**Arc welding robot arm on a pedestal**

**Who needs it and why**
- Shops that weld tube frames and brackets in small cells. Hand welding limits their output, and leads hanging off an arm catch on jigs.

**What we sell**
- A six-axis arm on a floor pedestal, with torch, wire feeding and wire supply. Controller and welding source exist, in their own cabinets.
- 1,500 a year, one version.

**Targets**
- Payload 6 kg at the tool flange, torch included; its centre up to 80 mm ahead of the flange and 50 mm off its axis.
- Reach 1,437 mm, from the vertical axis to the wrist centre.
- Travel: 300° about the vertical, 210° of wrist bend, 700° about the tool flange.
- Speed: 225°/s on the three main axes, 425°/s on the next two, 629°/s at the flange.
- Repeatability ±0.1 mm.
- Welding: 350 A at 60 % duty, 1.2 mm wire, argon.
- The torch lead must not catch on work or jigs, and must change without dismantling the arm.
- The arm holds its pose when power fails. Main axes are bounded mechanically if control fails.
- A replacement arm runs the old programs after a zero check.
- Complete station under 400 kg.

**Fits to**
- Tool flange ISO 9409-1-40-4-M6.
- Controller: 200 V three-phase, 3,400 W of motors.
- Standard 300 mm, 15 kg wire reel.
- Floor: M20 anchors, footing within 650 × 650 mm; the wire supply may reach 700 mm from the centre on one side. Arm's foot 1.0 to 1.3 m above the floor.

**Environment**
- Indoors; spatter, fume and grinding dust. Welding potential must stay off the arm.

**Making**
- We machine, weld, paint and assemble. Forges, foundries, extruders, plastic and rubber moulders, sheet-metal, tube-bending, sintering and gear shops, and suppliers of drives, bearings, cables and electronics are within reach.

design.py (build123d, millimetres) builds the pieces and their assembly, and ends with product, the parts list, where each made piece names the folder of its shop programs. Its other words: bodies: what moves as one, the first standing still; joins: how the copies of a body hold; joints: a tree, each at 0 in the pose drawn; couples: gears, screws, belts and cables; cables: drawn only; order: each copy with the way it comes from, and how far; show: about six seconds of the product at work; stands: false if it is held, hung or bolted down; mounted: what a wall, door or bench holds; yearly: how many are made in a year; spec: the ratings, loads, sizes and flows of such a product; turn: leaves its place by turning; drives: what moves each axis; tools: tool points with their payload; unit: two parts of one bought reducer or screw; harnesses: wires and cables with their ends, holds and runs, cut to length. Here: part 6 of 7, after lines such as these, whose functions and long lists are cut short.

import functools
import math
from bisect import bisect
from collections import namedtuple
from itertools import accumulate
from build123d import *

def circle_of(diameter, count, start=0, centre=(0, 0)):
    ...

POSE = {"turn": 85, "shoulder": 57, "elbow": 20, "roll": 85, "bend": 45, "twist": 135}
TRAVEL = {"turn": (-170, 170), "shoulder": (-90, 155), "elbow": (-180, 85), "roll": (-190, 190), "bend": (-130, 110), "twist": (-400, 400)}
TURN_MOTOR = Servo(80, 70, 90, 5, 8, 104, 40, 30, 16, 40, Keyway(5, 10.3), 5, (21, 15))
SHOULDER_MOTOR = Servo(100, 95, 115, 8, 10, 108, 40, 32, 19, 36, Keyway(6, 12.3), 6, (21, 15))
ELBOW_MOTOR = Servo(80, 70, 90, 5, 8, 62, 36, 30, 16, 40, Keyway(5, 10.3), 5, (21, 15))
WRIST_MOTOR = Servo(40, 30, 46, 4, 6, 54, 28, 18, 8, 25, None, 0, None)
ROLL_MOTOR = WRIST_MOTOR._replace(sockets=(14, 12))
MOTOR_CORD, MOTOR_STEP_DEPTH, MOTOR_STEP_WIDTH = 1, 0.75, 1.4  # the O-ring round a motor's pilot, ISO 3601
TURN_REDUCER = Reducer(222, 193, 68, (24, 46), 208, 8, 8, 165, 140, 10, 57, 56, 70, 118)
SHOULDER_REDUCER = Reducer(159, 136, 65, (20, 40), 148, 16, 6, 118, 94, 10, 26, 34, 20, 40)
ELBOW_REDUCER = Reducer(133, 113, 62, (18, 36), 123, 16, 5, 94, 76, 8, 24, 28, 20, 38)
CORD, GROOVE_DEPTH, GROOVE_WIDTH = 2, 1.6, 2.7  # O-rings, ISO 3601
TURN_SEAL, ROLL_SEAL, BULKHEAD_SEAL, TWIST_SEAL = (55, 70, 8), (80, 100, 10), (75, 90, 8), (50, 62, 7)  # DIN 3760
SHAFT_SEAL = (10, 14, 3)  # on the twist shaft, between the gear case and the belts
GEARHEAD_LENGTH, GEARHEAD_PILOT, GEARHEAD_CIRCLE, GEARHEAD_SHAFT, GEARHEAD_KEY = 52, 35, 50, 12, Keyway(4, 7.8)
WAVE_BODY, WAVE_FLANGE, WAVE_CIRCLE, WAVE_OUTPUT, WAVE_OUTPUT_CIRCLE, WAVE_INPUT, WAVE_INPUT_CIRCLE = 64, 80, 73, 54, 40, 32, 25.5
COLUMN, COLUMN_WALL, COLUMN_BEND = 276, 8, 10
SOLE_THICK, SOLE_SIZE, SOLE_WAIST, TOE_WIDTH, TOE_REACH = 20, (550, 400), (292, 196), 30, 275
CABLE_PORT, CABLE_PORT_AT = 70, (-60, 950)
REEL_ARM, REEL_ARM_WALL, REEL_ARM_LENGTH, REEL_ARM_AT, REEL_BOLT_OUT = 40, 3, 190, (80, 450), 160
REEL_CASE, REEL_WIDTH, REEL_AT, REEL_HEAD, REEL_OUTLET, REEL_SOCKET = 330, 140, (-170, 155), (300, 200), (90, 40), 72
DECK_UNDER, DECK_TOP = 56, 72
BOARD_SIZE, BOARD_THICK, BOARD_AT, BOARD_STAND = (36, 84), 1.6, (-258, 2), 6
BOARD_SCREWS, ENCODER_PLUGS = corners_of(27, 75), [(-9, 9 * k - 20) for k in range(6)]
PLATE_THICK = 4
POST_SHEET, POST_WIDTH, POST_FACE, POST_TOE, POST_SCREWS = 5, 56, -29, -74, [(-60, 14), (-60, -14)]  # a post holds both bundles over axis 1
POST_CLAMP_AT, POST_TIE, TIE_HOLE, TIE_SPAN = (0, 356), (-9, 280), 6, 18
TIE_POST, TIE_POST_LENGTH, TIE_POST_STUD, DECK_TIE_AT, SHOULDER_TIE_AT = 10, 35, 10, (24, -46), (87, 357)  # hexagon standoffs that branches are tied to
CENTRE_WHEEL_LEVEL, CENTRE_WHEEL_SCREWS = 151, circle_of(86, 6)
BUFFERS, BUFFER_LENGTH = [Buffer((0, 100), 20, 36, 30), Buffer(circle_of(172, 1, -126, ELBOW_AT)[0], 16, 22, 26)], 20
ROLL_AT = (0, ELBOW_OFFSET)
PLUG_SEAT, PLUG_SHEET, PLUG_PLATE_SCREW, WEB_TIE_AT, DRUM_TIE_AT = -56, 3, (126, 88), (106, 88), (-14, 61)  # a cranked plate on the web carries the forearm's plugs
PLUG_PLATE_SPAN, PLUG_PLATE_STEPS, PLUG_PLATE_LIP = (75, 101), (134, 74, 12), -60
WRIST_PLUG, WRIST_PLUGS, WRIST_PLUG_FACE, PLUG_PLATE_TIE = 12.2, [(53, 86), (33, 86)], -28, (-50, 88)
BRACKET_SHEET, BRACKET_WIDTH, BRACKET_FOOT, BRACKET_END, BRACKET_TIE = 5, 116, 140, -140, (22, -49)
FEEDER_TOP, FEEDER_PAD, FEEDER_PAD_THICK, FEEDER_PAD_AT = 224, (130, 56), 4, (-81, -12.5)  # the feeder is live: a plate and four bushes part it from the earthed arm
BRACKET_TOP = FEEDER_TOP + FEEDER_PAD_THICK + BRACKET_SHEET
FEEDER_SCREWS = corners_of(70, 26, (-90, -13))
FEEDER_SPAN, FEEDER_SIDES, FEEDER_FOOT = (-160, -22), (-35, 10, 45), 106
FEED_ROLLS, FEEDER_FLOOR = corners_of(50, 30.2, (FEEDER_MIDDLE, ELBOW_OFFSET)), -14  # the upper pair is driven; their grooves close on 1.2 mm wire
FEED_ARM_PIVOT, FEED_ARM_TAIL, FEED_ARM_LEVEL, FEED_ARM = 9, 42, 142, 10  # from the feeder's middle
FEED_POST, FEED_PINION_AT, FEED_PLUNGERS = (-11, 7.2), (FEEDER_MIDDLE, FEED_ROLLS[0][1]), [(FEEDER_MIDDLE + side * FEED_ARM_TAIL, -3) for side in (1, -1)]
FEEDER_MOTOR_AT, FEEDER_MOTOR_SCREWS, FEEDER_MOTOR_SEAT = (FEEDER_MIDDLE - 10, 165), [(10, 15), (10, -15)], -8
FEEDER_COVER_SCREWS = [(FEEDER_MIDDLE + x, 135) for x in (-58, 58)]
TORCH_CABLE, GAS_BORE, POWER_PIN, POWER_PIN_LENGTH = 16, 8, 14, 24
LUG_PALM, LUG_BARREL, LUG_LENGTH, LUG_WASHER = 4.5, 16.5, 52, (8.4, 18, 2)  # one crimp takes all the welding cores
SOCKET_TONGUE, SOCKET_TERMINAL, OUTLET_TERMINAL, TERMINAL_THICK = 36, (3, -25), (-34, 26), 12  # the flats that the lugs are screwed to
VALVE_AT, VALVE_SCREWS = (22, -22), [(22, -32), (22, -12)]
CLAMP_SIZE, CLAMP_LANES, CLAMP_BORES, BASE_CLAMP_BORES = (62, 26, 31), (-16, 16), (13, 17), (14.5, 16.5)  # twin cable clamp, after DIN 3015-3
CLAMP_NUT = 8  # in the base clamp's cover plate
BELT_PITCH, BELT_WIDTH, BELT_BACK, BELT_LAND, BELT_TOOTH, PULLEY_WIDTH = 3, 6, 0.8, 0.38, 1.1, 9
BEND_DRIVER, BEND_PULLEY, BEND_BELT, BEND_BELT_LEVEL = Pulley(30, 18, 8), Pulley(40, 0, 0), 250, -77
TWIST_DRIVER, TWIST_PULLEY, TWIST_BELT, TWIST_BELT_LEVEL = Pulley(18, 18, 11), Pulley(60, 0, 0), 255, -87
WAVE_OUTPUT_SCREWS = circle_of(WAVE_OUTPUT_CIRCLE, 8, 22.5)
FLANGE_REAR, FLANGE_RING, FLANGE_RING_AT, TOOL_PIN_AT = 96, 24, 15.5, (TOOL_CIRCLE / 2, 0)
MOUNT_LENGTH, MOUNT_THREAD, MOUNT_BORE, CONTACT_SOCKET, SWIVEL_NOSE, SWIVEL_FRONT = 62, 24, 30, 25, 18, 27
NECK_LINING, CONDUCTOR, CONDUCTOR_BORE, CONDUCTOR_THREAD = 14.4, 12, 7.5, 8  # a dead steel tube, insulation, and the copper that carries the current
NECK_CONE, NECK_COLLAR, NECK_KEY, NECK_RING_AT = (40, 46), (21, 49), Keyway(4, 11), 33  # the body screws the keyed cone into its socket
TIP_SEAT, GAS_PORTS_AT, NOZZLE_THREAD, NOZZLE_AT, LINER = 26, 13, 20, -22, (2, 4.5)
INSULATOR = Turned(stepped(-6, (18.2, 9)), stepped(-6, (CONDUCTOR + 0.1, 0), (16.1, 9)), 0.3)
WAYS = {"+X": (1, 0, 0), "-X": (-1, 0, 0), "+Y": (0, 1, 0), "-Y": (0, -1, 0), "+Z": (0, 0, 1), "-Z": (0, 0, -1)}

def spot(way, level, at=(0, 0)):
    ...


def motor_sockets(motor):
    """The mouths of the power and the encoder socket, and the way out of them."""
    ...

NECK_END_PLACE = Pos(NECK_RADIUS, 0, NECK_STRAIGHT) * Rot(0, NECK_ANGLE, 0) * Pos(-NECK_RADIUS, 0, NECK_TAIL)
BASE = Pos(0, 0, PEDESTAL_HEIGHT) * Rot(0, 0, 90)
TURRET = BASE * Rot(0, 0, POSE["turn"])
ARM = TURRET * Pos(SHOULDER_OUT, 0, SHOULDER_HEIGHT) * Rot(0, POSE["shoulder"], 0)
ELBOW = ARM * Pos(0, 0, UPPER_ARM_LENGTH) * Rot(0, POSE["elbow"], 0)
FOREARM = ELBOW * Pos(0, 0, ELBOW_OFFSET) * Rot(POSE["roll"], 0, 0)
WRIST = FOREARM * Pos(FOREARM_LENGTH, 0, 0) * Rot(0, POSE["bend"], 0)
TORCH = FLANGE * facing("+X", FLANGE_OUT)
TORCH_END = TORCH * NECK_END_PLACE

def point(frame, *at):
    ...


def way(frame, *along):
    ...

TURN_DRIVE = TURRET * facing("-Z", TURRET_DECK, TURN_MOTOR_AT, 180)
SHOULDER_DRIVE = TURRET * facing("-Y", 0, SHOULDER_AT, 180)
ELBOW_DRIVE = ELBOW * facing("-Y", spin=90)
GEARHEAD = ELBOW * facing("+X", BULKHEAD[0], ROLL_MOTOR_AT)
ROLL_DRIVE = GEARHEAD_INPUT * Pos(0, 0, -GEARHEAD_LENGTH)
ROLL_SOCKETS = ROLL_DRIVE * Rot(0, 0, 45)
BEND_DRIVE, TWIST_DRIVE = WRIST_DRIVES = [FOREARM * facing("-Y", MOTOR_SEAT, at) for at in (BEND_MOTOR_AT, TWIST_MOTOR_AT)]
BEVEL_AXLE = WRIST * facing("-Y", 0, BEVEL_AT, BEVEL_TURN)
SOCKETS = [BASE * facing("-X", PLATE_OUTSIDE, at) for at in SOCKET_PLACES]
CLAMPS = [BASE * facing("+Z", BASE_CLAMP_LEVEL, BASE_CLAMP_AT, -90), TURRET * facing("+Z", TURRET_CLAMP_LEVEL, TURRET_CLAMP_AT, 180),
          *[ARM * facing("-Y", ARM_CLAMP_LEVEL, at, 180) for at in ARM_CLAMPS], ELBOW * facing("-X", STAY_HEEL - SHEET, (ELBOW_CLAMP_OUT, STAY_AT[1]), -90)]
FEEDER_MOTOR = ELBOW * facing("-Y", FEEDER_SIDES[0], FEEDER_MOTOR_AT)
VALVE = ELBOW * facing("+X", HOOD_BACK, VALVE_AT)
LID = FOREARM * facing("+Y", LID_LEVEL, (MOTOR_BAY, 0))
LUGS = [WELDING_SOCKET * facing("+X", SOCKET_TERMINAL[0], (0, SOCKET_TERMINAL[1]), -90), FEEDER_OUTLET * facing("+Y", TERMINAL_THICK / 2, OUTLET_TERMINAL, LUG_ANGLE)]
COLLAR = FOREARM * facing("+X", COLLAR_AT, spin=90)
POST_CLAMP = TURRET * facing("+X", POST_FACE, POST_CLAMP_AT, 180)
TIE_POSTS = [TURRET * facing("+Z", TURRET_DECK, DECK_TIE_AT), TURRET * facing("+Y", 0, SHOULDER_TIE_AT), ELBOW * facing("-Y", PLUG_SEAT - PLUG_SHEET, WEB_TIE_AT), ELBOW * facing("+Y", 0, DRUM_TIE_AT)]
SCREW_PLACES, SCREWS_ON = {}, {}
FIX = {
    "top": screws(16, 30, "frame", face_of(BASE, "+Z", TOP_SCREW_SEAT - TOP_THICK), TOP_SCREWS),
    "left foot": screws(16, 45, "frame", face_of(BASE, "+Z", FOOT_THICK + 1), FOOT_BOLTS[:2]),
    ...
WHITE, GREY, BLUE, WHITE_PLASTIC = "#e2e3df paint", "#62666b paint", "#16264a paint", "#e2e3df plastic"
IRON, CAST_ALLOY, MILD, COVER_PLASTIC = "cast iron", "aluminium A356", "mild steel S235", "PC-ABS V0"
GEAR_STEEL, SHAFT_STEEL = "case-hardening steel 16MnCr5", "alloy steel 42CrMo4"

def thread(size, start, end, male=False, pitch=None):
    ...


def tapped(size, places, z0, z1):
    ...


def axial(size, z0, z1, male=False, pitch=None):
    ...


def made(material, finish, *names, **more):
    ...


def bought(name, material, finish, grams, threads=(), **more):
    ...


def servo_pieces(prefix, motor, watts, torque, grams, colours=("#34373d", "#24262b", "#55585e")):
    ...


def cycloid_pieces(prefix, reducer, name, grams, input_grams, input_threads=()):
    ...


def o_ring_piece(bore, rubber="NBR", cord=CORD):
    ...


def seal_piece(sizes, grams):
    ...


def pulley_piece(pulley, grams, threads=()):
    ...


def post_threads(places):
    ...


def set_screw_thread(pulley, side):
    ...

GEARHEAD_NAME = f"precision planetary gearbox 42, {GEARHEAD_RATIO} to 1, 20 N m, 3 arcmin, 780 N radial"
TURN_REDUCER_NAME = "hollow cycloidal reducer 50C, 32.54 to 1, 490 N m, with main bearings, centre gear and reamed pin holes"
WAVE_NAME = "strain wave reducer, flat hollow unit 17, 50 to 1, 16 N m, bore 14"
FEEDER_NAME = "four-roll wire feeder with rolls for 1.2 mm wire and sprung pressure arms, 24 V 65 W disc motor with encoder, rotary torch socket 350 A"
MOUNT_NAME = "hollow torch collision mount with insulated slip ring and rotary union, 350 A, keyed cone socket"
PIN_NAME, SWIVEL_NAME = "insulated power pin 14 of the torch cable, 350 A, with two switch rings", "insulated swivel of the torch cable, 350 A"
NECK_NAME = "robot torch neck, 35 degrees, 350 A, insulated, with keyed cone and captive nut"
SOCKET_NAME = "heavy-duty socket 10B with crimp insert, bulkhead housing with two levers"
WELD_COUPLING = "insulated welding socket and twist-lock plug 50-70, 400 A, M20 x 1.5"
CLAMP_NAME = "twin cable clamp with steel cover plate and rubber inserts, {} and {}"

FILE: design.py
BEVEL_NAME = "bevel gear pair, module 1, 18 and 54 teeth, hardened and lapped, the pinion on its shaft, finished to order"
PIECES = {
    **made(MILD, BLUE, "Pedestal sole", "Column half", "Gusset", "Column head", "Pedestal top", "Reel arm"),
    **made(IRON, GREY, "Base", "Turret"),
    **made(CAST_ALLOY, GREY, "Connector box"),
    **made(CAST_ALLOY, WHITE, "Upper arm", "Elbow", "Roll housing", "Forearm", "Wrist housing"),
    **made(MILD, GREY, "Connector plate", "Feeder bracket", "Cable post"),
    **made(MILD, WHITE, "Valve hood", "Cable stay", "Motor guard", "Plug plate"),
    **made(MILD, "zinc steel", "Roll retainer", "Motor plate", "Stop block", "Shoulder pressure ring", "Elbow pressure ring"),
    **made("steel C45", "blackened steel", "Centre pipe"),
    # The small, solid pinions are case hardened, and their teeth are cut thinner for it. The wheels, which a quench would warp, are of tempered stock and are hobbed last.
    **made(GEAR_STEEL, "ground steel", "Turn pinion", "Roll pinion", "Twist shaft", "Idler"),
    **made(SHAFT_STEEL, "bright steel", "Centre wheel", "Roll wheel", "Twist wheel"),
    **made(SHAFT_STEEL, "blackened steel", "Roll shaft"),
    **made(SHAFT_STEEL, "nickel", "Tool flange"),
    **made("aluminium 6061-T6", WHITE, "Wrist plate", "Twist cap"),
    **made(COVER_PLASTIC, WHITE_PLASTIC, "Shoulder cap", "Elbow cap", "Belt cover", "Motor lid"),
    **made(COVER_PLASTIC, "#6c7075 plastic", "Battery cover"),
    **made("stainless steel 304", "stainless steel", "Guide pipe"),
    **made(MILD, "#efe6c4 paint", "Guide ring"),
    **made("FR4", "green paint", "Encoder board"),
    **made("acetal (POM)", "black plastic", "Pipe bush", "Wrist sleeve"),
    **made("phenolic laminate", "black plastic", "Insulating flange", "Insulating plate", "Pin collar"),
    **servo_pieces("Turn", TURN_MOTOR, 750, 2.39, 3900),
    **servo_pieces("Shoulder", SHOULDER_MOTOR, 1600, 5.1, 6200),
    **servo_pieces("Elbow", ELBOW_MOTOR, 750, 2.39, 3000, ("#85878a", "#9a9c9e", "#b4b7ba")),
    **servo_pieces("Roll", ROLL_MOTOR, 100, 0.32, 680),
    **servo_pieces("Wrist", WRIST_MOTOR, 100, 0.32, 650),
    **cycloid_pieces("Turn", TURN_REDUCER, TURN_REDUCER_NAME, 15200, 810,
                     tapped(5, CENTRE_WHEEL_SCREWS, CENTRE_WHEEL_LEVEL - DECK_TOP, CENTRE_WHEEL_LEVEL - DECK_TOP - 9.5)),
    **cycloid_pieces("Shoulder", SHOULDER_REDUCER, "cycloidal reducer 42N, 126 to 1, 412 N m, with main bearings, input gear and reamed pin holes", 6500, 220),
    **cycloid_pieces("Elbow", ELBOW_REDUCER, "cycloidal reducer 25N, 126 to 1, 245 N m, with main bearings, input gear and reamed pin holes", 4000, 180),
    "Gearhead case": bought(GEARHEAD_NAME, "steel", "blackened steel", 450, tapped(4, circle_of(WRIST_MOTOR.circle, 4), -GEARHEAD_LENGTH, 8 - GEARHEAD_LENGTH)),
    "Gearhead output": bought(GEARHEAD_NAME, "steel", "bright steel", 110, axial(3, 25.5, 16)),
    "Gearhead input": bought(GEARHEAD_NAME, "steel", "bright steel", 25),
    "Bend reducer housing": bought(WAVE_NAME, "alloy steel", "grey steel", 380),
    "Bend reducer output": bought(WAVE_NAME, "bearing steel", "bright steel", 140, tapped(3, WAVE_OUTPUT_SCREWS, 12, 6)),
    "Wave generator": bought(WAVE_NAME, "alloy steel", "bright steel", 110, tapped(3, circle_of(WAVE_INPUT_CIRCLE, 4), -17, -10)),
    "Bevel pinion": bought(BEVEL_NAME, "alloy steel", "ground steel", 21),
    "Bevel ring": bought(BEVEL_NAME, "alloy steel", "ground steel", 185),
    "Bend motor pulley": pulley_piece(BEND_DRIVER, 18, set_screw_thread(BEND_DRIVER, 1)),
    "Twist motor pulley": pulley_piece(TWIST_DRIVER, 10, set_screw_thread(TWIST_DRIVER, -1)),
    "Bend pulley": pulley_piece(BEND_PULLEY, 19),
    "Twist pulley": pulley_piece(TWIST_PULLEY, 44),
    **{f"{name} belt": bought(f"timing belt round-tooth 3 mm, {BELT_WIDTH} wide, endless, {teeth * BELT_PITCH} long, {teeth} teeth", "rubber", "black rubber", 10, flexible=True)
       for name, teeth in (("Bend", BEND_BELT), ("Twist", TWIST_BELT))},
    "Roll bearing outer ring": bought("crossed roller bearing 70 x 100 x 13, split outer ring, 27.7 kN", "bearing steel", "ground steel", 200),
    "Roll bearing inner ring": bought("crossed roller bearing 70 x 100 x 13, split outer ring, 27.7 kN", "bearing steel", "ground steel", 150),
    "Twist bearing outer ring": bought("crossed roller bearing 40 x 65 x 10, split outer ring, 10.6 kN", "bearing steel", "ground steel", 90),
    "Twist bearing inner ring": bought("crossed roller bearing 40 x 65 x 10, split outer ring, 10.6 kN", "bearing steel", "ground steel", 70),
    **{f"Bearing {number} {ring} ring": {"bought": f"BEARING {number}"} for number in (684, 686, 688, 695, 6800) for ring in ("inner", "outer")},
    **{f"{piece} {ring} ring": bought(name, "bearing steel", "ground steel", 65) for ring in ("inner", "outer")
       for piece, name in (("Turn reducer bearing", TURN_REDUCER_NAME), ("Bearing 6813", "deep groove ball bearing 65 x 85 x 10, 11.9 kN"))},
    "Turn seal": seal_piece(TURN_SEAL, 14), "Roll seal": seal_piece(ROLL_SEAL, 62), "Bulkhead seal": seal_piece(BULKHEAD_SEAL, 30), "Twist seal": seal_piece(TWIST_SEAL, 14),
    "Shaft seal": bought("single-lip sealing ring {} x {} x {}, steel insert, nbr".format(*SHAFT_SEAL), "rubber", "black rubber", 0.5),
    **{f"{name} case O-ring": o_ring_piece(reducer.body - 2 * GROOVE_DEPTH) for name, reducer in (("Turn", TURN_REDUCER), ("Shoulder", SHOULDER_REDUCER), ("Elbow", ELBOW_REDUCER))},
    **{f"{name} carrier O-ring": o_ring_piece(reducer.ring) for name, reducer in (("Turn", TURN_REDUCER), ("Shoulder", SHOULDER_REDUCER), ("Elbow", ELBOW_REDUCER))},
    "Motor O-ring": o_ring_piece(TURN_MOTOR.pilot, cord=MOTOR_CORD), "Shoulder motor O-ring": o_ring_piece(SHOULDER_MOTOR.pilot, cord=MOTOR_CORD),
    "Flange O-ring": o_ring_piece(FLANGE_RING), "Neck O-ring": o_ring_piece(CONDUCTOR, "FKM"), "Pin O-ring": o_ring_piece(POWER_PIN, "FKM"),
    "Outlet plug": bought("screw plug DIN 908 M14 x 1.5", "steel", "zinc steel", 19, axial(14, 0, -12, True)),
    "Grease nipple": bought("grease nipple DIN 71412 A M6", "steel", "zinc steel", 3, axial(6, 0, -5.5, True)),
    "Stop cap": bought("push-on end cap for 30 x 20 bar, 90 Shore A", "rubber", "#4b4e52 plastic", 15),
    **{name: bought(f"stop pin M{buffer.thread}, class 12.9, head {buffer.head} x {BUFFER_LENGTH} clad in polyurethane", "alloy steel", "#d9d9d2 plastic", grams, axial(buffer.thread, 0, -buffer.stud, True))
       for name, buffer, grams in zip(("Shoulder stop buffer", "Stop buffer"), BUFFERS, (165, 90))},
    "Cable clamp": bought(CLAMP_NAME.format(*CLAMP_BORES), "PA6", "#cfd1cf plastic", 45),  # a clamp's two halves and its plate are drawn as one
    "Base clamp": bought(CLAMP_NAME.format(*BASE_CLAMP_BORES) + ", with weld nut M6", "PA6", "#cfd1cf plastic", 50, axial(6, CLAMP_SIZE[2] - CLAMP_NUT, CLAMP_SIZE[2])),
    "Clamp nut": {"bought": "ISO7040 M6"},
    "Earth terminal": bought("earth terminal post M6 with screw clamp for 6 mm2", "brass", "brass", 12, axial(6, 0, -8, True)),
    "Port grommet": bought("open cable grommet for a 70 hole in 8 plate, bore 62", "rubber", "black rubber", 16),
    **{f"Lock nut M{size}": bought(f"panel lock nut M{size} x 1.5", "brass", "nickel", size / 3, axial(size, 0, PLATE_THICK)) for size in (14, 20)},
    "Base socket": bought(SOCKET_NAME, "aluminium", "#9a9ea1 paint", 190),
    "Socket lever": bought(SOCKET_NAME, "PA6", "#7b7f83 plastic", 14),
    "Base plug": bought("heavy-duty plug 10B with crimp insert, side-entry hood", "aluminium", "#9a9ea1 paint", 260),
    "Welding socket": bought(WELD_COUPLING, "brass", "black plastic", 115, axial(20, 0, -8, True)
                             + [thread(8, *[spot("+X", SOCKET_TERMINAL[0] - deep, (0, SOCKET_TERMINAL[1])) for deep in (0, TERMINAL_THICK - 1)])]),
    "Welding lug": bought("insulated tubular crimp lug 70 mm2, M8, for fine strands", "copper", "tin", 70),
    "Lug washer": bought("conical spring washer DIN 6796 8.4 x 18 x 2, pressed flat", "spring steel", "zinc steel", 3),
    "Welding plug": bought(WELD_COUPLING, "brass", "#3a78b8 plastic", 110),
    "Gas inlet": bought("bulkhead push-in fitting 6 mm, M14 x 1.5", "brass", "nickel", 30, axial(14, 0, -8, True)),
    "Wire inlet": bought("insulated wire conduit coupling, M14 x 1.5", "brass", "brass", 45, axial(14, 0, -8, True)),
    "Board standoff": bought("hexagon standoff M3 x 6, male and female", "brass", "nickel", 1.3, axial(3, 0, -6, True) + axial(3, BOARD_STAND, 0.8)),
    "Hood standoff": bought("hexagon standoff M8 x 45, male and female", "steel", "zinc steel", 49, axial(8, 0, -11, True) + axial(8, 45, 26)),
    "Tie post": bought(f"hexagon standoff M6 x {TIE_POST_LENGTH}, male and female", "steel", "zinc steel", 23, axial(6, 0, -TIE_POST_STUD, True) + axial(6, TIE_POST_LENGTH, TIE_POST_LENGTH - 14)),
    "Battery": bought("encoder battery pack 3.6 V 2.4 Ah, primary cells with fuse, in a screw-on holder", "ABS", "black plastic", 30),
    "Feeder housing": bought(FEEDER_NAME, "aluminium", "#85888c paint", 1500, tapped(6, FEEDER_SCREWS, FEEDER_TOP, FEEDER_TOP - 8)
                             + post_threads(FEED_ROLLS[:2]) + tapped(10, FEED_PLUNGERS, FEEDER_FOOT, FEED_ARM_LEVEL - 8)
                             + [thread(4, spot("+Y", FEEDER_SIDES[1], at), spot("+Y", FEEDER_SIDES[1] - 8, at)) for at in FEEDER_COVER_SCREWS]
                             + [thread(d, spot("+X", x, ROLL_AT), spot("+X", x + deep, ROLL_AT)) for d, x, deep in ((10, FEEDER_SPAN[0] - 42, 10), (16, FEEDER_SPAN[1], -12))]),
    "Feed roll washer": bought("mudguard washer 5.3 x 15 x 1.5", "steel", "zinc steel", 1.8),
    "Feed roll": bought(FEEDER_NAME, "steel", "ground steel", 85),
    "Feed pinion": bought(FEEDER_NAME, "steel", "ground steel", 13),
    "Front pressure arm": bought(FEEDER_NAME, "steel", "zinc steel", 80, post_threads(FEED_ROLLS[3:])),
    "Rear pressure arm": bought(FEEDER_NAME, "steel", "zinc steel", 80, post_threads(FEED_ROLLS[2:3])),
    "Feed plunger": bought(FEEDER_NAME, "steel", "blackened steel", 10, axial(10, 0, -22, True)),
    "Feeder cover": bought(FEEDER_NAME, "PC", "#2c2e33 plastic", 90),
    "Feeder motor": bought(FEEDER_NAME, "steel", "black paint", 1500, tapped(6, FEEDER_MOTOR_SCREWS, 0, 10)),
    "Feeder inlet": bought(FEEDER_NAME, "brass", "brass", 105, axial(10, 0, -8, True)),
    "Feeder outlet": bought(FEEDER_NAME, "brass", "#55585e plastic", 520, axial(16, 0, -10, True) + [thread(8, *[spot("+Y", side * TERMINAL_THICK / 2, OUTLET_TERMINAL) for side in (1, -1)])]),
    "Outlet lining": bought(FEEDER_NAME, "PEEK", "black plastic", 5),
    "Switch contact": bought(FEEDER_NAME, "phosphor bronze", "brass", 3),
    "Insulating bush": bought("insulating shoulder bush for M6, 8 x 8, collar 16 x 2", "PA6-GF30", "black plastic", 0.7),
    "Gas valve": bought("solenoid gas valve 2/2, 24 V 5 W, push-in 6 mm", "brass", "black plastic", 170, tapped(4, [(y - VALVE_AT[0], z - VALVE_AT[1]) for y, z in VALVE_SCREWS], 0, 8)),
    "Guide bush": bought("slit polymer clip bush 25 x 28 for 5 sheet", "acetal (POM)", "grey plastic", 2.5),
    "Wire grommet": bought("slit cable grommet for a 14 hole in 5 sheet, bore 10", "rubber", "black rubber", 1.6),
    "Cable boot": bought("push-on flared cable guide for 25 tube, bore 22.6", "rubber", "black rubber", 7),
    "Power pin": bought(PIN_NAME, "brass", "brass", 38),
    "Pin jacket": bought(PIN_NAME, "PEEK", "black plastic", 4),
    "Switch ring": bought(PIN_NAME, "brass", "brass", 1.2),
    "Torch swivel": bought(SWIVEL_NAME, "copper", "copper", 90),
    "Swivel jacket": bought(SWIVEL_NAME, "PEEK", "black plastic", 19),
    "Collision mount": bought(MOUNT_NAME, "aluminium", "black paint", 180, axial(MOUNT_THREAD, MOUNT_LENGTH, NECK_COLLAR[1])),
    "Mount lining": bought(MOUNT_NAME, "PEEK", "black plastic", 10),
    "Contact socket": bought(MOUNT_NAME, "brass", "brass", 75),
    "Torch body": bought(NECK_NAME, "phenolic laminate", "black plastic", 110, axial(MOUNT_THREAD, 51, 60, True)),
    "Torch neck": bought(NECK_NAME, "stainless steel", "black paint", 105, [thread(NOZZLE_THREAD, point(NECK_END_PLACE, 0, 0, INSULATOR.outside[0][1]), point(NECK_END_PLACE, 0, 0, NOZZLE_AT), True)]),
    "Neck lining": bought(NECK_NAME, "PTFE", "white plastic", 26),
    "Neck conductor": bought(NECK_NAME, "copper", "copper", 195, [thread(CONDUCTOR, point(NECK_END_PLACE, 0, 0, CONDUCTOR_THREAD), point(NECK_END_PLACE, 0, 0, -2), True, 1)]),
    "Insulator": bought("ceramic torch insulator 18.2 x 15", "ceramic", "white ceramic", 5),
    "Diffuser": bought("tip holder with gas ports, M12 x 1 and M6", "brass", "brass", 23, axial(CONDUCTOR, 0, 9, pitch=1) + axial(6, TIP_SEAT, TIP_SEAT - 10)),
    "Contact tip": bought("contact tip M6, 45 long, for 1.2 mm wire, CuCrZr", "copper", "copper", 16, axial(6, -8, -1.5, True)),
    "Nozzle": bought("conical gas nozzle 25 x 84, mouth 15, M20 x 1.5", "copper", "nickel", 135, axial(NOZZLE_THREAD, 0, 20)),
    "Neck liner": bought("spiral neck liner 2 x 4.5 for 1.0 to 1.2 mm wire, cut to length", "brass", "brass", 33),
    "Wire reel": bought("wire reel 300 with 15 kg of 1.2 mm wire, on a braked hub in a dust cover", "steel", "#7d6b5c plastic", 17500, axial(12, REEL_ARM / 2, REEL_SOCKET / 2)),
    "Foot washer": {"bought": "ISO7089 M16"},
    "Tool washer": {"bought": "ISO7089 M6"},
    "Pinion washer": bought("mudguard washer 5.3 x 25 x 1.5", "steel", "zinc steel", 5.5),
    "End washer": bought("mudguard washer 3.2 x 15 x 1", "steel", "zinc steel", 1.3),
    "Key": bought("parallel key DIN 6885 B 3 x 3 x 6", "steel", "bright steel", 0.4),
    "Wave washer": bought("wave spring washer for bearing 625, 15.6 x 12.8 x 0.2, 20 N", "spring steel", "blackened steel", 0.1, flexible=True),

    "Pinion shim": bought("shim ring 6 x 8 x 0.2, picked from a set", "steel", "bright steel", 0.03),  # they set the bevel pair's contact, and 0.02 of play
    "Ring shim": bought("shim ring 40 x 46 x 0.2, picked from a set", "steel", "bright steel", 0.6),
    "Top shim": bought("shim washer 17 x 40 x 1, picked from a set in steps of 0.05", "steel", "bright steel", 8),
    "Foot dowel": {"bought": "ISO2338 10x24"},
    "Tool pin": {"bought": "ISO2338 6x12"},
    "Dowel": {"bought": "ISO2338 4x12"},
    "Pulley set screw": {"bought": "ISO4026 M3x5"},
    "Collar set screw": {"bought": "ISO4026 M5x6"},
    "Drain plug": {"bought": "ISO4026 M8x10"},
    "Vent plug": {"bought": "ISO4026 M6x8"},
    **{f"Screw M{size}x{length}": {"bought": f"ISO4762 M{size}x{length}"} for size, length in SCREW_PLACES},
}


# ================================================================ bodies, joints and order of assembly
def one(*names):
    return [name if name[-1].isdigit() and "-" in name[-3:] else f"{name}-1" for name in names]


def several(name, count):
    return [f"{name}-{k + 1}" for k in range(count)]


def motor_case(prefix, number=1):
    return [f"{prefix} motor {part}-{number}" for part in ("stator", "brake", "encoder")]


def motor_unit(prefix, number=1):
    return [*motor_case(prefix, number), f"{prefix} motor rotor-{number}"]


def carrier_unit(prefix):
    return [f"{prefix} reducer carrier-1", *several(f"{prefix} reducer disc", 2), *several(f"{prefix} reducer crank", 3)]


def rings(bearing, number=1):
    return [f"{bearing} outer ring-{number}", f"{bearing} inner ring-{number}"]


OUTLET = [*one("Feeder outlet", "Outlet lining"), *several("Switch contact", 2)]
PIN_END = [*one("Power pin", "Pin jacket"), *several("Switch ring", 2)]
FEEDER_WASHERS = several("Tool washer", 8)[4:]
FEEDER = [*OUTLET, *one("Feeder housing", "Feeder cover", "Feeder motor", "Feeder inlet", "Pin O-ring", "Feed pinion", "Front pressure arm", "Rear pressure arm"),
          *several("Feed plunger", 2), *several("Feed roll", 4), *several("Feed roll washer", 4)]
SWAN_NECK = ["Torch body", "Torch neck", "Neck lining", "Neck conductor"]
BODIES = {
    "frame": one("Pedestal sole", "Base"),
    "turret": [*one("Turret", "Turn reducer case", "Turn case O-ring", "Turn seal", "Bearing 6813 outer ring", "Motor O-ring-1", "Shoulder reducer case", "Shoulder case O-ring", "Shoulder motor O-ring",
                    "Grease nipple-1", "Grease nipple-2", "Vent plug-1", "Cable clamp-1", "Cable post", "Base clamp-2", "Tie post-1", "Tie post-2"),
               *motor_case("Turn"), *motor_case("Shoulder")],
    "centre gear": one("Turn reducer input", "Centre wheel", "Turn reducer bearing inner ring", "Bearing 6813 inner ring"),
    "turn rotor": one("Turn motor rotor", "Turn pinion", "Pinion washer"),
    "shoulder rotor": one("Shoulder motor rotor", "Shoulder reducer input"),
    "upper arm": [*one("Upper arm", "Shoulder cap", "Elbow cap", "Shoulder carrier O-ring", "Elbow carrier O-ring", "Cable clamp-2", "Cable clamp-3", "Shoulder stop buffer", "Stop buffer",
                       "Shoulder pressure ring", "Elbow pressure ring"), *several("Drain plug", 2), *carrier_unit("Shoulder"), *carrier_unit("Elbow")],
    "elbow": [*one("Elbow", "Elbow reducer case", "Elbow case O-ring", "Motor O-ring-2", "Grease nipple-3", "Grease nipple-4", "Vent plug-2", "Gearhead case", "Roll housing", "Roll bearing outer ring",
                   "Roll retainer", "Roll seal", "Bulkhead seal", "Feeder bracket", "Guide bush", "Wire grommet", "Valve hood", "Gas valve", "Cable stay", "Motor guard", "Cable clamp-4", "Clamp nut"), *several("Hood standoff", 2), *FEEDER,
              *one("Insulating plate", "Plug plate", "Tie post-3", "Tie post-4", "Welding lug-2", "Lug washer-2"), *several("Insulating bush", 4), *FEEDER_WASHERS,
              *motor_case("Elbow"), *motor_case("Roll")],
    "elbow rotor": one("Elbow motor rotor", "Elbow reducer input"),
    "roll pinion": one("Gearhead output", "Roll pinion", "End washer-1"),
    "roll rotor": one("Roll motor rotor", "Gearhead input"),
    "forearm": [*one("Forearm", "Roll shaft", "Roll wheel", "Roll bearing inner ring", "Guide pipe", "Cable boot", "Guide ring", "Belt cover", "Motor lid", "Bend belt", "Twist belt", "Bend reducer housing"),
                *several("Motor plate", 2), "Dowel-3", *PIN_END, "Pin collar-1", *several("Collar set screw", 2), *motor_case("Wrist", 1), *motor_case("Wrist", 2)],
    "wave generator": one("Wave generator", "Bend pulley", "Bearing 688 outer ring", "Wave washer"),
    "bend rotor": one("Wrist motor rotor-1", "Bend motor pulley", "Pulley set screw-1"),
    "twist rotor": one("Wrist motor rotor-2", "Twist motor pulley", "Pulley set screw-2"),
    "wrist": [*one("Wrist housing", "Wrist plate", "Bend reducer output", "Twist cap", "Twist seal", "Shaft seal", "Torch swivel", "Swivel jacket", "Wrist sleeve", "Twist bearing outer ring", "Bearing 6800 outer ring", "Bearing 686 outer ring"),
              *one("Bearing 695 outer ring", "Grease nipple-5", "Vent plug-3"), *several("Bearing 684 outer ring", 2), *several("Dowel", 2)],
    "twist shaft": one("Twist shaft", "Twist pulley", "End washer-2", "Bearing 6800 inner ring", "Bearing 688 inner ring"),
    "idler": ["Idler-1", *several("Bearing 684 inner ring", 2)],
    "bevel shaft": one("Key", "Twist wheel", "Bevel pinion", "Pinion shim", "Bearing 695 inner ring", "Bearing 686 inner ring"),
    "flange": one("Tool flange", "Bevel ring", "Ring shim", "Twist bearing inner ring", "Flange O-ring", "Tool pin", "Insulating flange", "Dowel-4", "Dowel-5", "Collision mount", "Mount lining",
                  "Contact socket", "Neck O-ring", *SWAN_NECK, "Neck liner", "Insulator", "Diffuser", "Contact tip", "Nozzle", *several("Tool washer", 4)),
}


def hinge(name, on, moves, place):
    joint = {"name": name, "type": "hinge", "on": on, "moves": moves, "at": point(place, 0, 0, 0), "axis": way(place, 0, 0, 1)}
    return {**joint, "range": [end - POSE[name] for end in TRAVEL[name]]} if name in TRAVEL else joint


def put(names, frame=None, toward="+Z", travel=60):
    step = {"put": [name if name[0] == "@" else one(name)[0] for name in ([names] if isinstance(names, str) else names)]}
    return step if frame is None else {**step, "from": way(frame, *WAYS[toward]), "travel": travel}


def from_the_side(step, frame=FOREARM, toward="-Z", lift=40):
    """Where something stands over a screw's place, it is brought in sideways."""
    return {"put": step["put"], "path": [[lift * v for v in step["from"]], [300 * v for v in way(frame, *WAYS[toward])]]}


def group(name, *steps):
    return {"group": name, "steps": list(steps)}


FLOOR = Location()
ORDER = [
    put("Pedestal sole"), put("Column half-1", FLOOR), put("Column half-2", FLOOR, "+Y"), put(several("Gusset", 8), FLOOR), put("Column head", FLOOR), put("Reel arm", FLOOR, "-Y"),
    put(several("Top shim", 4), FLOOR), put("Pedestal top", FLOOR), FIX["top"], put(several("Foot dowel", 2), BASE),
    group("turret", put("Turret"), put("Turn seal", BASE, "-Z", 90)),
    group("base", put("Base"), put("Centre pipe", BASE, "+Z", 90), put("Pipe bush-1", BASE, "-Z", 80), put("Outlet plug", BASE, "-Y")),
    group("centre gear", put("Turn reducer input"), put("Centre wheel", BASE), FIX["centre wheel"], put(rings("Bearing 6813"), BASE)),  # pressed with the gear standing on the anvil
    group("turn joint", put(["Turn reducer case", *rings("Turn reducer bearing"), *carrier_unit("Turn")]), put("@centre gear", BASE),
          put("Turn case O-ring", BASE), put("@turret", BASE, "+Z", 80), FIX["turn case"], put("Turn carrier O-ring", BASE, "-Z"),
          put("@base", BASE, "-Z", 140), FIX["turn carrier"], put("Pipe bush-2", BASE)),
    put("@turn joint", BASE), from_the_side(put(["Foot washer-1", "Foot washer-2"], BASE), BASE, "+Y"), from_the_side(FIX["left foot"], BASE, "+Y", 50),
    put(["Foot washer-3", "Foot washer-4"], BASE), FIX["right foot"], put("Stop block", BASE), FIX["stop"], put("Stop cap", BASE),
    put("Base clamp-1", BASE, "-X"), from_the_side(FIX["clamp 1"], BASE, "-X", 45), put("Earth terminal", BASE, "+Y"), put("Port grommet", FLOOR, "-Y", 20),
    group("turn motor", put(motor_unit("Turn")), put("Motor O-ring-1", TURN_DRIVE), put("Turn pinion", TURN_DRIVE), put("Pinion washer", TURN_DRIVE), FIX["turn pinion"]),
    put("@turn motor", BASE), FIX["turn motor"], put(["Grease nipple-1", "Grease nipple-2", "Vent plug-1", "Cable clamp-1"], BASE), FIX["clamp 2"],
    put(["Cable post", "Tie post-1"], TURRET), FIX["post"], put("Tie post-2", TURRET, "+Y", 12), put("Base clamp-2", TURRET, "+X", 20), FIX["post clamp"],
    group("shoulder reducer", put(["Shoulder reducer case", *carrier_unit("Shoulder")]), put("Shoulder case O-ring", ARM, "+Y"), put("Shoulder carrier O-ring", ARM, "-Y")),
    put("@shoulder reducer", ARM, "-Y"), FIX["shoulder case"],
    group("shoulder motor", put(motor_unit("Shoulder")), put("Shoulder motor O-ring", SHOULDER_DRIVE), put("Shoulder reducer input", SHOULDER_DRIVE), FIX["shoulder input"]),
    put("@shoulder motor", ARM, "+Y", 80), FIX["shoulder motor"],
    group("upper arm", put("Upper arm"), put(["Shoulder stop buffer", "Stop buffer"], ARM, "+Y"), put(several("Drain plug", 2), ARM, "-Y")),
    put("@upper arm", ARM, "-Y", 80), put("Shoulder pressure ring", ARM, "-Y"), FIX["shoulder carrier"], put("Shoulder cap", ARM, "-Y"), FIX["shoulder cap"],
    group("elbow casting", put("Elbow"), put("Tie post-4", ELBOW, "+Y")),
    group("elbow", put(["Elbow reducer case", *carrier_unit("Elbow")]), put("Elbow case O-ring", ARM, "+Y"), put("@elbow casting", ARM, "+Y"), FIX["elbow case"], put("Elbow carrier O-ring", ARM, "-Y"),
          put("Grease nipple-3", ELBOW, "-X"), put("Grease nipple-4", ELBOW, "+Y"), put("Vent plug-2", ELBOW, "-Y"), put("Bulkhead seal", ELBOW, "+X")),
    put("@elbow", ARM, "+Y", 80), put("Elbow pressure ring", ARM, "-Y"), FIX["elbow carrier"], put("Elbow cap", ARM, "-Y"), FIX["elbow cap"],
    group("elbow motor", put(motor_unit("Elbow")), put("Motor O-ring-2", ELBOW_DRIVE), put("Elbow reducer input", ELBOW_DRIVE), FIX["elbow input"]),
    put("@elbow motor", ARM, "+Y", 120), FIX["elbow motor"],
    group("roll joint", put("Roll housing"), put("Roll seal", ELBOW, "+X"), put(rings("Roll bearing"), ELBOW, "-X"), put("Roll retainer", ELBOW, "-X"), FIX["retainer"],
          put("Roll shaft", ELBOW, "+X"), put("Roll wheel", ELBOW, "-X"), FIX["roll clamp"], put("Dowel-3", ELBOW, "+X")),
    put("@roll joint", ELBOW, "+X"), FIX["roll housing"], put("Forearm", ELBOW, "+X"), {**FIX["neck"], "travel": 160},
    group("roll drive", put(motor_unit("Roll")), put(["Gearhead case", "Gearhead input", "Gearhead output"], GEARHEAD),
          *[from_the_side({**FIX["roll motor"], "put": [screw]}, ROLL_DRIVE, toward, 13) for screw, toward in zip(FIX["roll motor"]["put"], ("+X", "-X", "-X", "+X"))],
          put("Roll pinion", GEARHEAD), put("End washer-1", GEARHEAD), FIX["roll pinion"]),
    put("@roll drive", ELBOW, "-X", 120), {**FIX["gearhead"], "travel": 170},  # slid toward the wheel until the mesh has 0.04 of play at its tightest, then tightened
    put("Guide pipe", ELBOW, "-X", 345), put("Cable boot", ELBOW, "+X", 20), put(["Bend reducer housing", "Bend reducer output", "Wave generator"], FOREARM, "+Y"), FIX["bend reducer"],
    group("wrist plate", put("Wrist plate"), put(["Shaft seal", *several("Dowel", 2)], WRIST, "+Y")),
    group("twist shaft", put("Twist shaft"), put(rings("Bearing 6800"), WRIST, "-Y")),  # each bearing is pressed on by its inner ring, and then slides into its seat
    group("idler", put("Idler"), put(rings("Bearing 684", 1), WRIST, "+Y"), put(rings("Bearing 684", 2), WRIST, "-Y")),
    group("bevel shaft", put("Bevel pinion"), put("Key", BEVEL_AXLE, "+X"), put("Twist wheel", BEVEL_AXLE), put("Pinion shim", BEVEL_AXLE), put(rings("Bearing 686"), BEVEL_AXLE), put(rings("Bearing 695"), BEVEL_AXLE, "-Z")),
    put("@wrist plate", WRIST, "+Y"), FIX["wrist plate"], put("@twist shaft", WRIST, "+Y", 70), put("@idler", WRIST, "+Y"), put("@bevel shaft", WRIST, "+Y"),
    group("wrist housing", put("Wrist housing"), put("Wrist sleeve", WRIST, "+X"), put(["Grease nipple-5", "Vent plug-3"], WRIST, "+Y")),
    put("@wrist housing", WRIST, "+Y"), FIX["wrist case"], FIX["wrist end"],
    group("flange", put("Twist cap"), put("Twist seal", WRIST, "+X"), put(rings("Twist bearing"), WRIST, "-X"), put("Tool flange", WRIST, "+X"), put("Flange O-ring", WRIST, "+X"),
          put("Ring shim", WRIST, "-X"), put("Bevel ring", WRIST, "-X"), FIX["bevel ring"]),
    put("@flange", WRIST, "+X"), FIX["twist cap"],
    put("Bend pulley", WRIST, "-Y"), FIX["bend pulley"], put("Wave washer", WRIST, "-Y"), put(rings("Bearing 688"), WRIST, "-Y"),
    group("bend motor", put(motor_unit("Wrist", 1)), put("Motor plate-1", BEND_DRIVE), FIX["bend motor"], put("Bend motor pulley", BEND_DRIVE), put("Pulley set screw-1", BEND_DRIVE, "+X", 10)),
    group("twist motor", put(motor_unit("Wrist", 2)), put("Motor plate-2", TWIST_DRIVE), FIX["twist motor"], put("Twist motor pulley", TWIST_DRIVE), put("Pulley set screw-2", TWIST_DRIVE, "+X", 10)),
    put("@bend motor", WRIST, "-Y", 120), put("@twist motor", WRIST, "-Y", 120), {"put": ["Bend belt-1"], "in_place": "wound"},
    put("Twist pulley", WRIST, "-Y"), put("End washer-2", WRIST, "-Y"), FIX["twist pulley"], {"put": ["Twist belt-1"], "in_place": "wound"},
    from_the_side(FIX["motor plates"]),  # each belt is walked over the flanges with its motor slid forward; the motor is drawn back with a spring balance, and the plate tightened
    put("Belt cover", WRIST, "-Y"), from_the_side(FIX["belt cover"]), put("Guide ring", FOREARM, "+Y"), FIX["guide"],
    group("bracket", put("Feeder bracket"), put("Guide bush", ELBOW, "-X", 30)), put("@bracket", ELBOW, "-X"), FIX["bracket"], put("Wire grommet", ELBOW, "-X", 12),
    put("Pin collar", ELBOW, "-X"), put("Collar set screw-2", COLLAR, "+X", 15), put("Plug plate", ELBOW, "-Y", 20), FIX["plug plate"], put("Tie post-3", ELBOW, "-Y", 12),
    group("feeder", put("Feeder housing"), put("Feeder motor", ELBOW, "-Y"), FIX["feeder motor"], put(["Feed pinion", "Front pressure arm", "Rear pressure arm"], ELBOW, "+Y"),
          put(several("Feed plunger", 2), ELBOW, "-Z"), put(["Feed roll-1", "Feed roll-3"], ELBOW, "+Y"), put(["Feed roll-2", "Feed roll-4"], ELBOW, "+Y"),
          put(several("Feed roll washer", 4), ELBOW, "+Y"), FIX["feed rolls"], put("Feeder inlet", ELBOW, "-X"), put(OUTLET, ELBOW, "+X"), put("Pin O-ring", ELBOW, "+X"),
          put("Feeder cover", ELBOW, "+Y"), FIX["feeder cover"], put("Insulating plate", ELBOW)),
    put("@feeder", ELBOW, "-X", 200), put(several("Insulating bush", 4), ELBOW), put(FEEDER_WASHERS, ELBOW), FIX["feeder"],
    put("Welding lug-2", LUGS[1], "+X", 30), put("Lug washer-2", LUGS[1]), FIX["feeder lug"],
    put(several("Hood standoff", 2), ELBOW, "-X"),
    group("valve", put("Valve hood"), put("Gas valve", VALVE), FIX["valve"]),
    put("@valve", ELBOW, "-X", 90), FIX["hood"], put("Cable stay", ELBOW, "-Y"), FIX["stay"],
    put(["Cable clamp-2", "Cable clamp-3"], ARM, "-Y"), FIX["clamp 3"], FIX["clamp 4"], put("Cable clamp-4", ELBOW, "-Y"), FIX["clamp 5"], put("Clamp nut", ELBOW, "+X", 20),
    put("Connector box", BASE, "-X"), FIX["box"],
    group("connector plate", put("Connector plate"), put(["Welding socket", "Gas inlet", "Wire inlet"], BASE, "-X"), put(["Lock nut M20-1", *several("Lock nut M14", 2)], BASE, "+X"),
          put(several("Base socket", 2), BASE, "-X"), FIX["sockets"], put("Welding lug-1", LUGS[0]), put("Lug washer-1", LUGS[0]), FIX["socket lug"]),
    put("@connector plate", BASE, "-X"), FIX["connector plate"], put(several("Board standoff", 4), BASE), put("Encoder board", BASE), FIX["board"], put("Battery", BASE), FIX["battery"],
    put("Battery cover", BASE), FIX["battery cover"], put("Motor lid", LID), FIX["lid"], put("Motor guard", ELBOW, "+Y"), FIX["guard"],
    group("insulating flange", put("Insulating flange"), put("Tool pin", TORCH, "-Z"), put(["Dowel-4", "Dowel-5"], TORCH)),
    put("@insulating flange", TORCH), put(several("Tool washer", 4), TORCH), FIX["insulating flange"],
    # The torch cable goes in from the front with the wrist straight: its pin leads through wrist, boot and pipe into the outlet, and its swivel follows into the wrist.
    {"put": PIN_END, "in_place": "threaded"}, put(["Torch swivel", "Swivel jacket"], TORCH, "+Z", 90), put("Collar set screw-1", COLLAR, "+X", 15),
    put(["Collision mount", "Mount lining", "Contact socket"], TORCH), FIX["torch"], put("Neck O-ring", TORCH), put(SWAN_NECK, TORCH),
    {"put": ["Neck liner-1"], "in_place": "threaded"}, put("Insulator", TORCH_END), put("Diffuser", TORCH_END), put("Contact tip", TORCH_END), put("Nozzle", TORCH_END, "+Z", 100),
    put([*several("Base plug", 2), "Welding plug"], BASE, "-X"), put(["Socket lever-1", "Socket lever-2"], SOCKETS[0], "+Y"), put(["Socket lever-3", "Socket lever-4"], SOCKETS[0], "-Y"),
    put("Wire reel", FLOOR, "-Y"), FIX["reel"],
]

WELDS = [["Column half-1", "Column half-2"], ["Reel arm-1", "Column half-1"],  # MAG butt and fillet welds
         *[[half, plate] for half in several("Column half", 2) for plate in one("Pedestal sole", "Column head")],
         *[[gusset, other] for gusset, half in zip(several("Gusset", 8), (1, 2, 2, 2, 2, 1, 1, 1)) for other in ("Pedestal sole-1", f"Column half-{half}")]]
BONDED = [("Guide pipe", "Forearm"), ("Roll pinion", "Gearhead output")]  # retaining compound; the pinion's key then has no play
PRESSED = [("Turn seal", "Turret"), ("Roll seal", "Roll housing"), ("Bulkhead seal", "Elbow"), ("Twist seal", "Twist cap"), ("Shaft seal", "Wrist plate"),  # a seal's rubber rim is 0.3 larger than drawn
           ("Centre pipe", "Base"), ("Pipe bush-1", "Centre pipe"), ("Pipe bush-2", "Centre pipe"), ("Stop cap", "Stop block"), ("Cable boot", "Guide pipe"), ("Wrist sleeve", "Wrist housing"),
           ("Outlet lining", "Feeder outlet"), ("Foot dowel-1", "Pedestal top"), ("Foot dowel-2", "Pedestal top"), ("Dowel-1", "Wrist plate"), ("Dowel-2", "Wrist plate"), ("Dowel-3", "Roll shaft"),
           ("Dowel-4", "Insulating flange"), ("Dowel-5", "Insulating flange"), ("Tool pin", "Insulating flange"),
           ("Bearing 6813 inner ring", "Turn reducer input"), ("Bearing 6800 inner ring", "Twist shaft"), ("Bearing 684 inner ring-1", "Idler"), ("Bearing 684 inner ring-2", "Idler"),
           ("Twist wheel", "Bevel pinion"), ("Bearing 695 inner ring", "Bevel pinion"), ("Bearing 686 inner ring", "Bevel pinion")]

# ================================================================ wiring
# Supply, all from the controller's cabinet (drives, fuses, stop circuit) and the welding source, through the sockets on the base:
#   200 V three-phase, one drive a motor: turn 4.1 A, shoulder 8.4 A, elbow 4.1 A, roll, bend and twist 1.1 A each; peaks are three times that. Power socket.
#   24 V: six brakes, 0.3 to 0.8 A, which close when the stop circuit drops their outputs; feeder motor 2.7 A; gas valve 0.2 A. Power socket.
#   5 V 0.5 A: six absolute encoders, each with a serial pair, through the encoder board, which adds 3.6 V from the battery. Signal socket.
#   5 V 0.05 A: the feeder's encoder; the collision mount's switch comes back through the torch cable, the two rings on its pin and the feeder's plug. Signal socket.
#   Screens: each has a pin in every plug, and is bonded to the frame by the encoder board's screws; the feeder's ends at its pin, clear of the live housing.
#   Welding current, 350 A at 60 % duty: welding socket, lug, 8 x AWG8 (69 mm2), lug, feeder outlet, power pin, torch cable, swivel, contact socket, neck conductor, diffuser, contact tip; it returns through the work.
#   Earth: a 6 mm2 lead to its own post on the base, and a core from the power socket to each motor.
#   Shielding gas: gas inlet, hose, valve, hose, feeder outlet, torch cable, neck, diffuser, nozzle.
Axle = namedtuple("Axle", "prefix number motor place gauge amps brake_amps")
AXLES = [Axle("Turn", 1, TURN_MOTOR, TURN_DRIVE, 18, 4.1, 0.45), Axle("Shoulder", 1, SHOULDER_MOTOR, SHOULDER_DRIVE, 16, 8.4, 0.8), Axle("Elbow", 1, ELBOW_MOTOR, ELBOW_DRIVE, 18, 4.1, 0.45),
         Axle("Roll", 1, ROLL_MOTOR, ROLL_SOCKETS, 22, 1.1, 0.3), *[Axle("Wrist", k + 1, WRIST_MOTOR, place, 24, 1.1, 0.3) for k, place in enumerate(WRIST_DRIVES)]]
PLUG_EXITS = [way(TURRET, 0, -1, 0)] * 3 + [None, way(FOREARM, 0, 0, -1), way(FOREARM, 0, 0, 1)]  # the roll motor's plugs are straight
RED_CONDUIT, BEND_GUARD, WELDING_CABLE, WELDING_CORES = 11, 13, 12.5, 8
WRIST_PAIRS = {"wrist power": "push-pull 12", "wrist signal": "push-pull 14"}  # the forearm's harness parts from the arm's at two sockets in the plug plate


def led(frame, *points):
    return [point(frame, *at) for at in points]


def end(on, by, frame, at, out, **more):
    return {**({"on": on} if on else {}), "by": by, "at": point(frame, *at), "out": way(frame, *out), **more}


def hold(frame, at, along, **more):
    return {"at": point(frame, *at), "along": way(frame, *along), **more}


def welding_terminal(on, k):
    return end(on, "ring M8", LUGS[k], (LUG_LENGTH, 0, LUG_BARREL / 2 + 0.5), (1, 0, 0), drawn=f"Welding lug-{k + 1}", amps=350, mm2=70)


def clamp_holds(lane):
    middle = (CLAMP_LANES[lane], 0, CLAMP_SIZE[2] / 2)
    return {**{f"c{k + 1}": hold(place, middle, (0, 1, 0), by=f"Cable clamp-{k}" if k else "Base clamp-1") for k, place in enumerate(CLAMPS)},
            "top": hold(POST_CLAMP, middle, (0, -1, 0), by="Base clamp-2")}


def post_tie(k, bundle, side, height, along):
    """A bundle of that size, tied on one flat of a tie post."""
    return hold(TIE_POSTS[k - 1], (0, side * (TIE_POST + bundle) / 2, height), along, tie=f"Tie post-{k}")


def motor_ends(k):
    axle = AXLES[k - 1]
    (power, encoder), out = motor_sockets(axle.motor)
    plugs = ("M17 7" if axle.motor.key else "M12 power 6", "M12 8") if axle.motor.sockets else ("Micro-Fit 2x3", "JST GH 7")
    more = {"keyed": f"coding key and sleeve of axis {k}"}
    if leaves := PLUG_EXITS[k - 1]:
        more.update(exit=leaves, row=way(FLOOR, *Vector(way(axle.place, *out)).cross(Vector(leaves))))
    return {f"m{k}": end(f"{axle.prefix} motor {'brake' if axle.motor.sockets else 'encoder'}-{axle.number}", plugs[0], axle.place, power, out, **more),
            f"e{k}": end(f"{axle.prefix} motor encoder-{axle.number}", plugs[1], axle.place, encoder, out, **more)}


def wrist_pairs(on, other, side):
    return {name: end(on, by, ELBOW, spot("+Y", WRIST_PLUG_FACE, at), (0, side, 0), body="elbow", mates=f"{other}.{name}") for (name, by), at in zip(WRIST_PAIRS.items(), WRIST_PLUGS)}


def sleeved(*via):
    return {"via": list(via), "cover": "sleeve"}


def wrapped(*via):
    return {"via": list(via), "cover": "spiral"}


def plate_tie(bundle, side):
    """A bundle of that size, tied on the plug plate's lip above or below its hole."""
    return hold(ELBOW, (PLUG_PLATE_STEPS[2] - (PLUG_SHEET + bundle) / 2, PLUG_PLATE_TIE[0], PLUG_PLATE_TIE[1] + side * 8), (0, 1, 0), tie="Plug plate-1")


def motor_wires(k, start, first, finish, last=1):
    axle = AXLES[k - 1]
    leads = [("U", "red", axle.amps), ("V", "white", axle.amps), ("W", "black", axle.amps), ("PE", "green-yellow", 0), ("BRAKE_A", "yellow", axle.brake_amps), ("BRAKE_B", "blue", axle.brake_amps)]
    return [[f"{net}{k}", f"{start}.{first + pin}", f"{finish}.{last + pin}", f"AWG{axle.gauge if pin < 4 else max(axle.gauge, 22)} PTFE 600 V {colour}", amps] for pin, (net, colour, amps) in enumerate(leads)]


def encoder_nets(k):
    return ["+5V_ENC", "GND", "VBAT", "GND", f"PS{k}_P", f"PS{k}_N", "FG"]


SIGNAL_NETS = ["+5V", "+5V", *[net for k in range(1, 7) for net in encoder_nets(k)[4:]], "GND", "GND"]
FEEDER_NETS, COLLISION_NETS = ["FEED_5V", "FEED_0V", "FEED_A", "FEED_B", "FG"], ["COLLISION_A", "COLLISION_B"]
CORE_COLOURS = ["red", "black", "orange", "brown", "blue", "violet", "grey"]  # the last is the screen's sleeved drain wire


def screened_pairs(nets, start, finish, first=1, last=1, d=3, mm2=0.08):
    return {"kind": f"{len(nets)}x{mm2} screened torsion robot cable, thin-wall FEP, twisted pairs and drain wire", "d": d, "from": start, "to": finish,
            "cores": [[net, str(first + k), str(last + k), colour, 0.08 if colour in ("red", "black") else 0.01] for k, (net, colour) in enumerate(zip(nets, CORE_COLOURS[-len(nets):]))]}


def single(name, kind, d, start, length, points, finish, **more):
    return {"name": name, "ends": {"a": start, "b": finish}, "runs": [["a", length, *points, "b"]], "cables": [{"kind": kind, "d": d, "from": "a", "to": "b"}], **more}


def down_the_column(name, start, length, points, across, rise):
    """From the base into the pedestal's port, and down the column to the duct in the floor."""
    x, z = CABLE_PORT_AT[0] + across, SOLE_THICK + CABLE_PORT_AT[1] + rise
    inside = [[x, -COLUMN / 2, z], [x / 2, rise - 20, z - 130], [across, rise, z - 400]]
    return {"name": name, "ends": {"a": start, "b": end(None, "open", FLOOR, (across, rise, SOLE_THICK), (0, 0, 1))}, "runs": [["a", length, *points, *inside, "b"]]}


def supply_line(name, kind, d, *run):
    return {**down_the_column(name, *run), "cables": [{"kind": kind, "d": d, "from": "a", "to": "b"}]}


# Both bundles rise on axis 1 as loose, greased fine cores that bear 650 degrees a metre or more: 0.28 m from the centre pipe's foot to the post's clamp. Nothing branches before that clamp.
# Their loops in the connector box let its plate come 80 mm off.
HARNESSES = [
    {"name": "Arm", "after": "Cable clamp-4",
     "ends": {**{name: end("Connector plate-1", "heavy-duty 42", SOCKETS[k], (0, 0, -10), (0, 0, -1), drawn=f"Base socket-{k + 1}", amps=10, keyed="coding pins", fitted_in_place=True)
                 for k, name in enumerate(("power", "signal"))},
              "board": {"board": "Encoder board-1", "ref": "J1"},
              **{f"b{k}": {"board": "Encoder board-1", "ref": f"J{k + 1}", "keyed": f"stepped lengths and the sleeve of axis {k}"} for k in range(1, 7)},
              **{name: plug for k in range(1, 5) for name, plug in motor_ends(k).items()}, **wrist_pairs("Plug plate-1", "Wrist", -1),
              "feeder": end("Feeder motor-1", "M17 9", FEEDER_MOTOR * Rot(0, 0, 90), (48, 0, 36), (1, 0, 0), exit=way(ELBOW, 1, 0, 0)),
              "valve": end("Gas valve-1", "M8 3", VALVE, (0, 15, 36), (0, 1, 0))},
     "holds": {**clamp_holds(0),
               "slot": hold(BASE, (-224, 2, 104), (-0.1, 0, -1)), "signals": hold(BASE, (-257, -6, 63), (1, 0, 0)), "box": hold(BASE, (-192, 16, 30), (1, 0, -0.15)),
               "post": hold(TURRET, spot("+X", POST_FACE - POST_SHEET - 8, POST_TIE), (0, 0, -1), tie="Cable post-1"),
               "pillar": post_tie(1, 7.2, -1, 28, (1, 0, 0.2)), "shoulder": post_tie(2, 7.2, -1, 28, (0, 0, 1)),
               "elbow": post_tie(3, 12.2, 1, 28, (-1, 0, 0)), "drum": post_tie(4, 7, -1, 24, (0, 0, 1)), "plate": plate_tie(7, 1),
               "bracket": hold(ELBOW, (BRACKET_TIE[0], -BRACKET_WIDTH / 2 - 3.5, BRACKET_TOP - BRACKET_SHEET / 2), (-1, 0, 0.3), tie="Feeder bracket-1")},
     "runs": [{"via": ["power", 172, *led(BASE, (-248, 62, 84), (-222, 72, 62), (-238, 62, 30), (-226, 28, 20)), "box"], "cover": "ties"}, ["signal", 22, "signals"],
              ["signals", 142, *led(BASE, (-236, 14, 60), (-252, 38, 50), (-262, 18, 30), (-232, 8, 24)), "box"],
              {"via": ["signals", 195, *led(BASE, (-240, -22, 68), (-258, -30, 88), (-262, -8, 100), (-232, -16, 106), (-229, -16, 135), (-238, -5, 160)), "board"], "cover": "ties"},
              *[[f"b{k}", 115, *led(BASE, (-243, BOARD_AT[1] + y, 164), (-219, BOARD_AT[1] + 0.6 * y, 138)), "slot"] for k, (_, y) in enumerate(ENCODER_PLUGS, 1)],
              {"via": ["slot", 96, "box"], "cover": "ties"}, sleeved("box", 32, "c1"),
              ["c1", 486, *led(BASE, (-97, 17, 26), (-42, 18, 30), (-8, 13, 68), (-6, 12, 130)), *led(TURRET, (6, 13, 230)), "top"],
              sleeved("top", 190, *led(TURRET, (-38, 6, 394), (-60, -6, 362)), "post"), sleeved("post", 115, *led(TURRET, (-52, -26, 240)), "c2"),
              sleeved("post", 140, *led(TURRET, (-58, 2, 256), (-74, 18, 292)), "m1"), ["post", 170, *led(TURRET, (-52, 10, 252), (-62, 24, 310)), "e1"],
              sleeved("post", 130, *led(TURRET, (-42, -28, 246), (-20, -52, 226)), "pillar"), sleeved("pillar", 225, *led(TURRET, (48, -42, 256), (48, -24, 320), (62, 4, 360)), "shoulder"),
              sleeved("shoulder", 95, "m2"), ["shoulder", 140, *led(TURRET, (84, 122, 357)), "e2"],
              wrapped("c2", 500, *led(TURRET, (-35, -175, 245), (60, -222, 320), (170, -220, 385)), "c3"),
              wrapped("c3", 254, "c4"),
              wrapped("c4", 440, *led(ARM, (-10, -215, 560)), *led(ELBOW, (70, -245, 85), (140, -222, 125)), "c5"),
              sleeved("c5", 105, *led(ELBOW, (142, -108, 116)), "elbow"),
              sleeved("elbow", 135, *led(ELBOW, (60, -92, 104), (20, -84, 102)), "plate"), sleeved("plate", 90, "drum"),
              sleeved("drum", 51, "m3"), ["drum", 85, *led(ELBOW, (-17, 76, 66)), "e3"], sleeved("drum", 130, *led(ELBOW, (-36, 48, 76), (-76, 32, 62)), "valve"),
              sleeved("elbow", 85, *led(ELBOW, (58, -94, 113)), "m4"), ["elbow", 115, *led(ELBOW, (40, -92, 122)), "e4"],
              sleeved("elbow", 180, *led(ELBOW, (70, -92, 136), (50, -82, 204)), "bracket"), sleeved("bracket", 120, "feeder"),
              sleeved("elbow", 72, *led(ELBOW, (68, -82, 92)), "wrist power"), sleeved("elbow", 90, *led(ELBOW, (50, -82, 96)), "wrist signal")],
     "wires": [*[wire for k in range(1, 5) for wire in motor_wires(k, "power", 6 * k - 5, f"m{k}")],
               *[wire for k, pin in ((5, 1), (6, 7)) for wire in motor_wires(k, "power", 6 * k - 5, "wrist power", pin)],
               ["FEED_PLUS", "power.37", "feeder.1", "AWG20 PTFE red", 2.7], ["FEED_MINUS", "power.38", "feeder.2", "AWG20 PTFE black", 2.7],
               ["GAS_PLUS", "power.39", "valve.1", "AWG24 PTFE brown", 0.2], ["GAS_MINUS", "power.40", "valve.3", "AWG24 PTFE blue", 0.2],
               *[[net, f"signal.{len(SIGNAL_NETS) + pin}", f"feeder.{2 + pin}", "AWG24 PTFE white", 0.01] for pin, net in enumerate(COLLISION_NETS, len(FEEDER_NETS) + 1)],
               *[[net, f"signal.{pin}", f"board.{pin}", f"AWG24 PTFE {colour}", 0.25] for pin, net in enumerate(SIGNAL_NETS, 1) if (colour := {"+5V": "red", "GND": "black"}.get(net))]],
     "cables": [*[screened_pairs(encoder_nets(k), f"b{k}", f"e{k}") for k in range(1, 5)],
                *[screened_pairs(encoder_nets(k), f"b{k}", "wrist signal", last=pin) for k, pin in ((5, 1), (6, 8))],
                *[screened_pairs(encoder_nets(k)[4:], "signal", "board", 3 * k, 3 * k, 2.2, 0.14) for k in range(1, 7)],
                screened_pairs(FEEDER_NETS, "signal", "feeder", len(SIGNAL_NETS) + 1, 3, mm2=0.14)]},
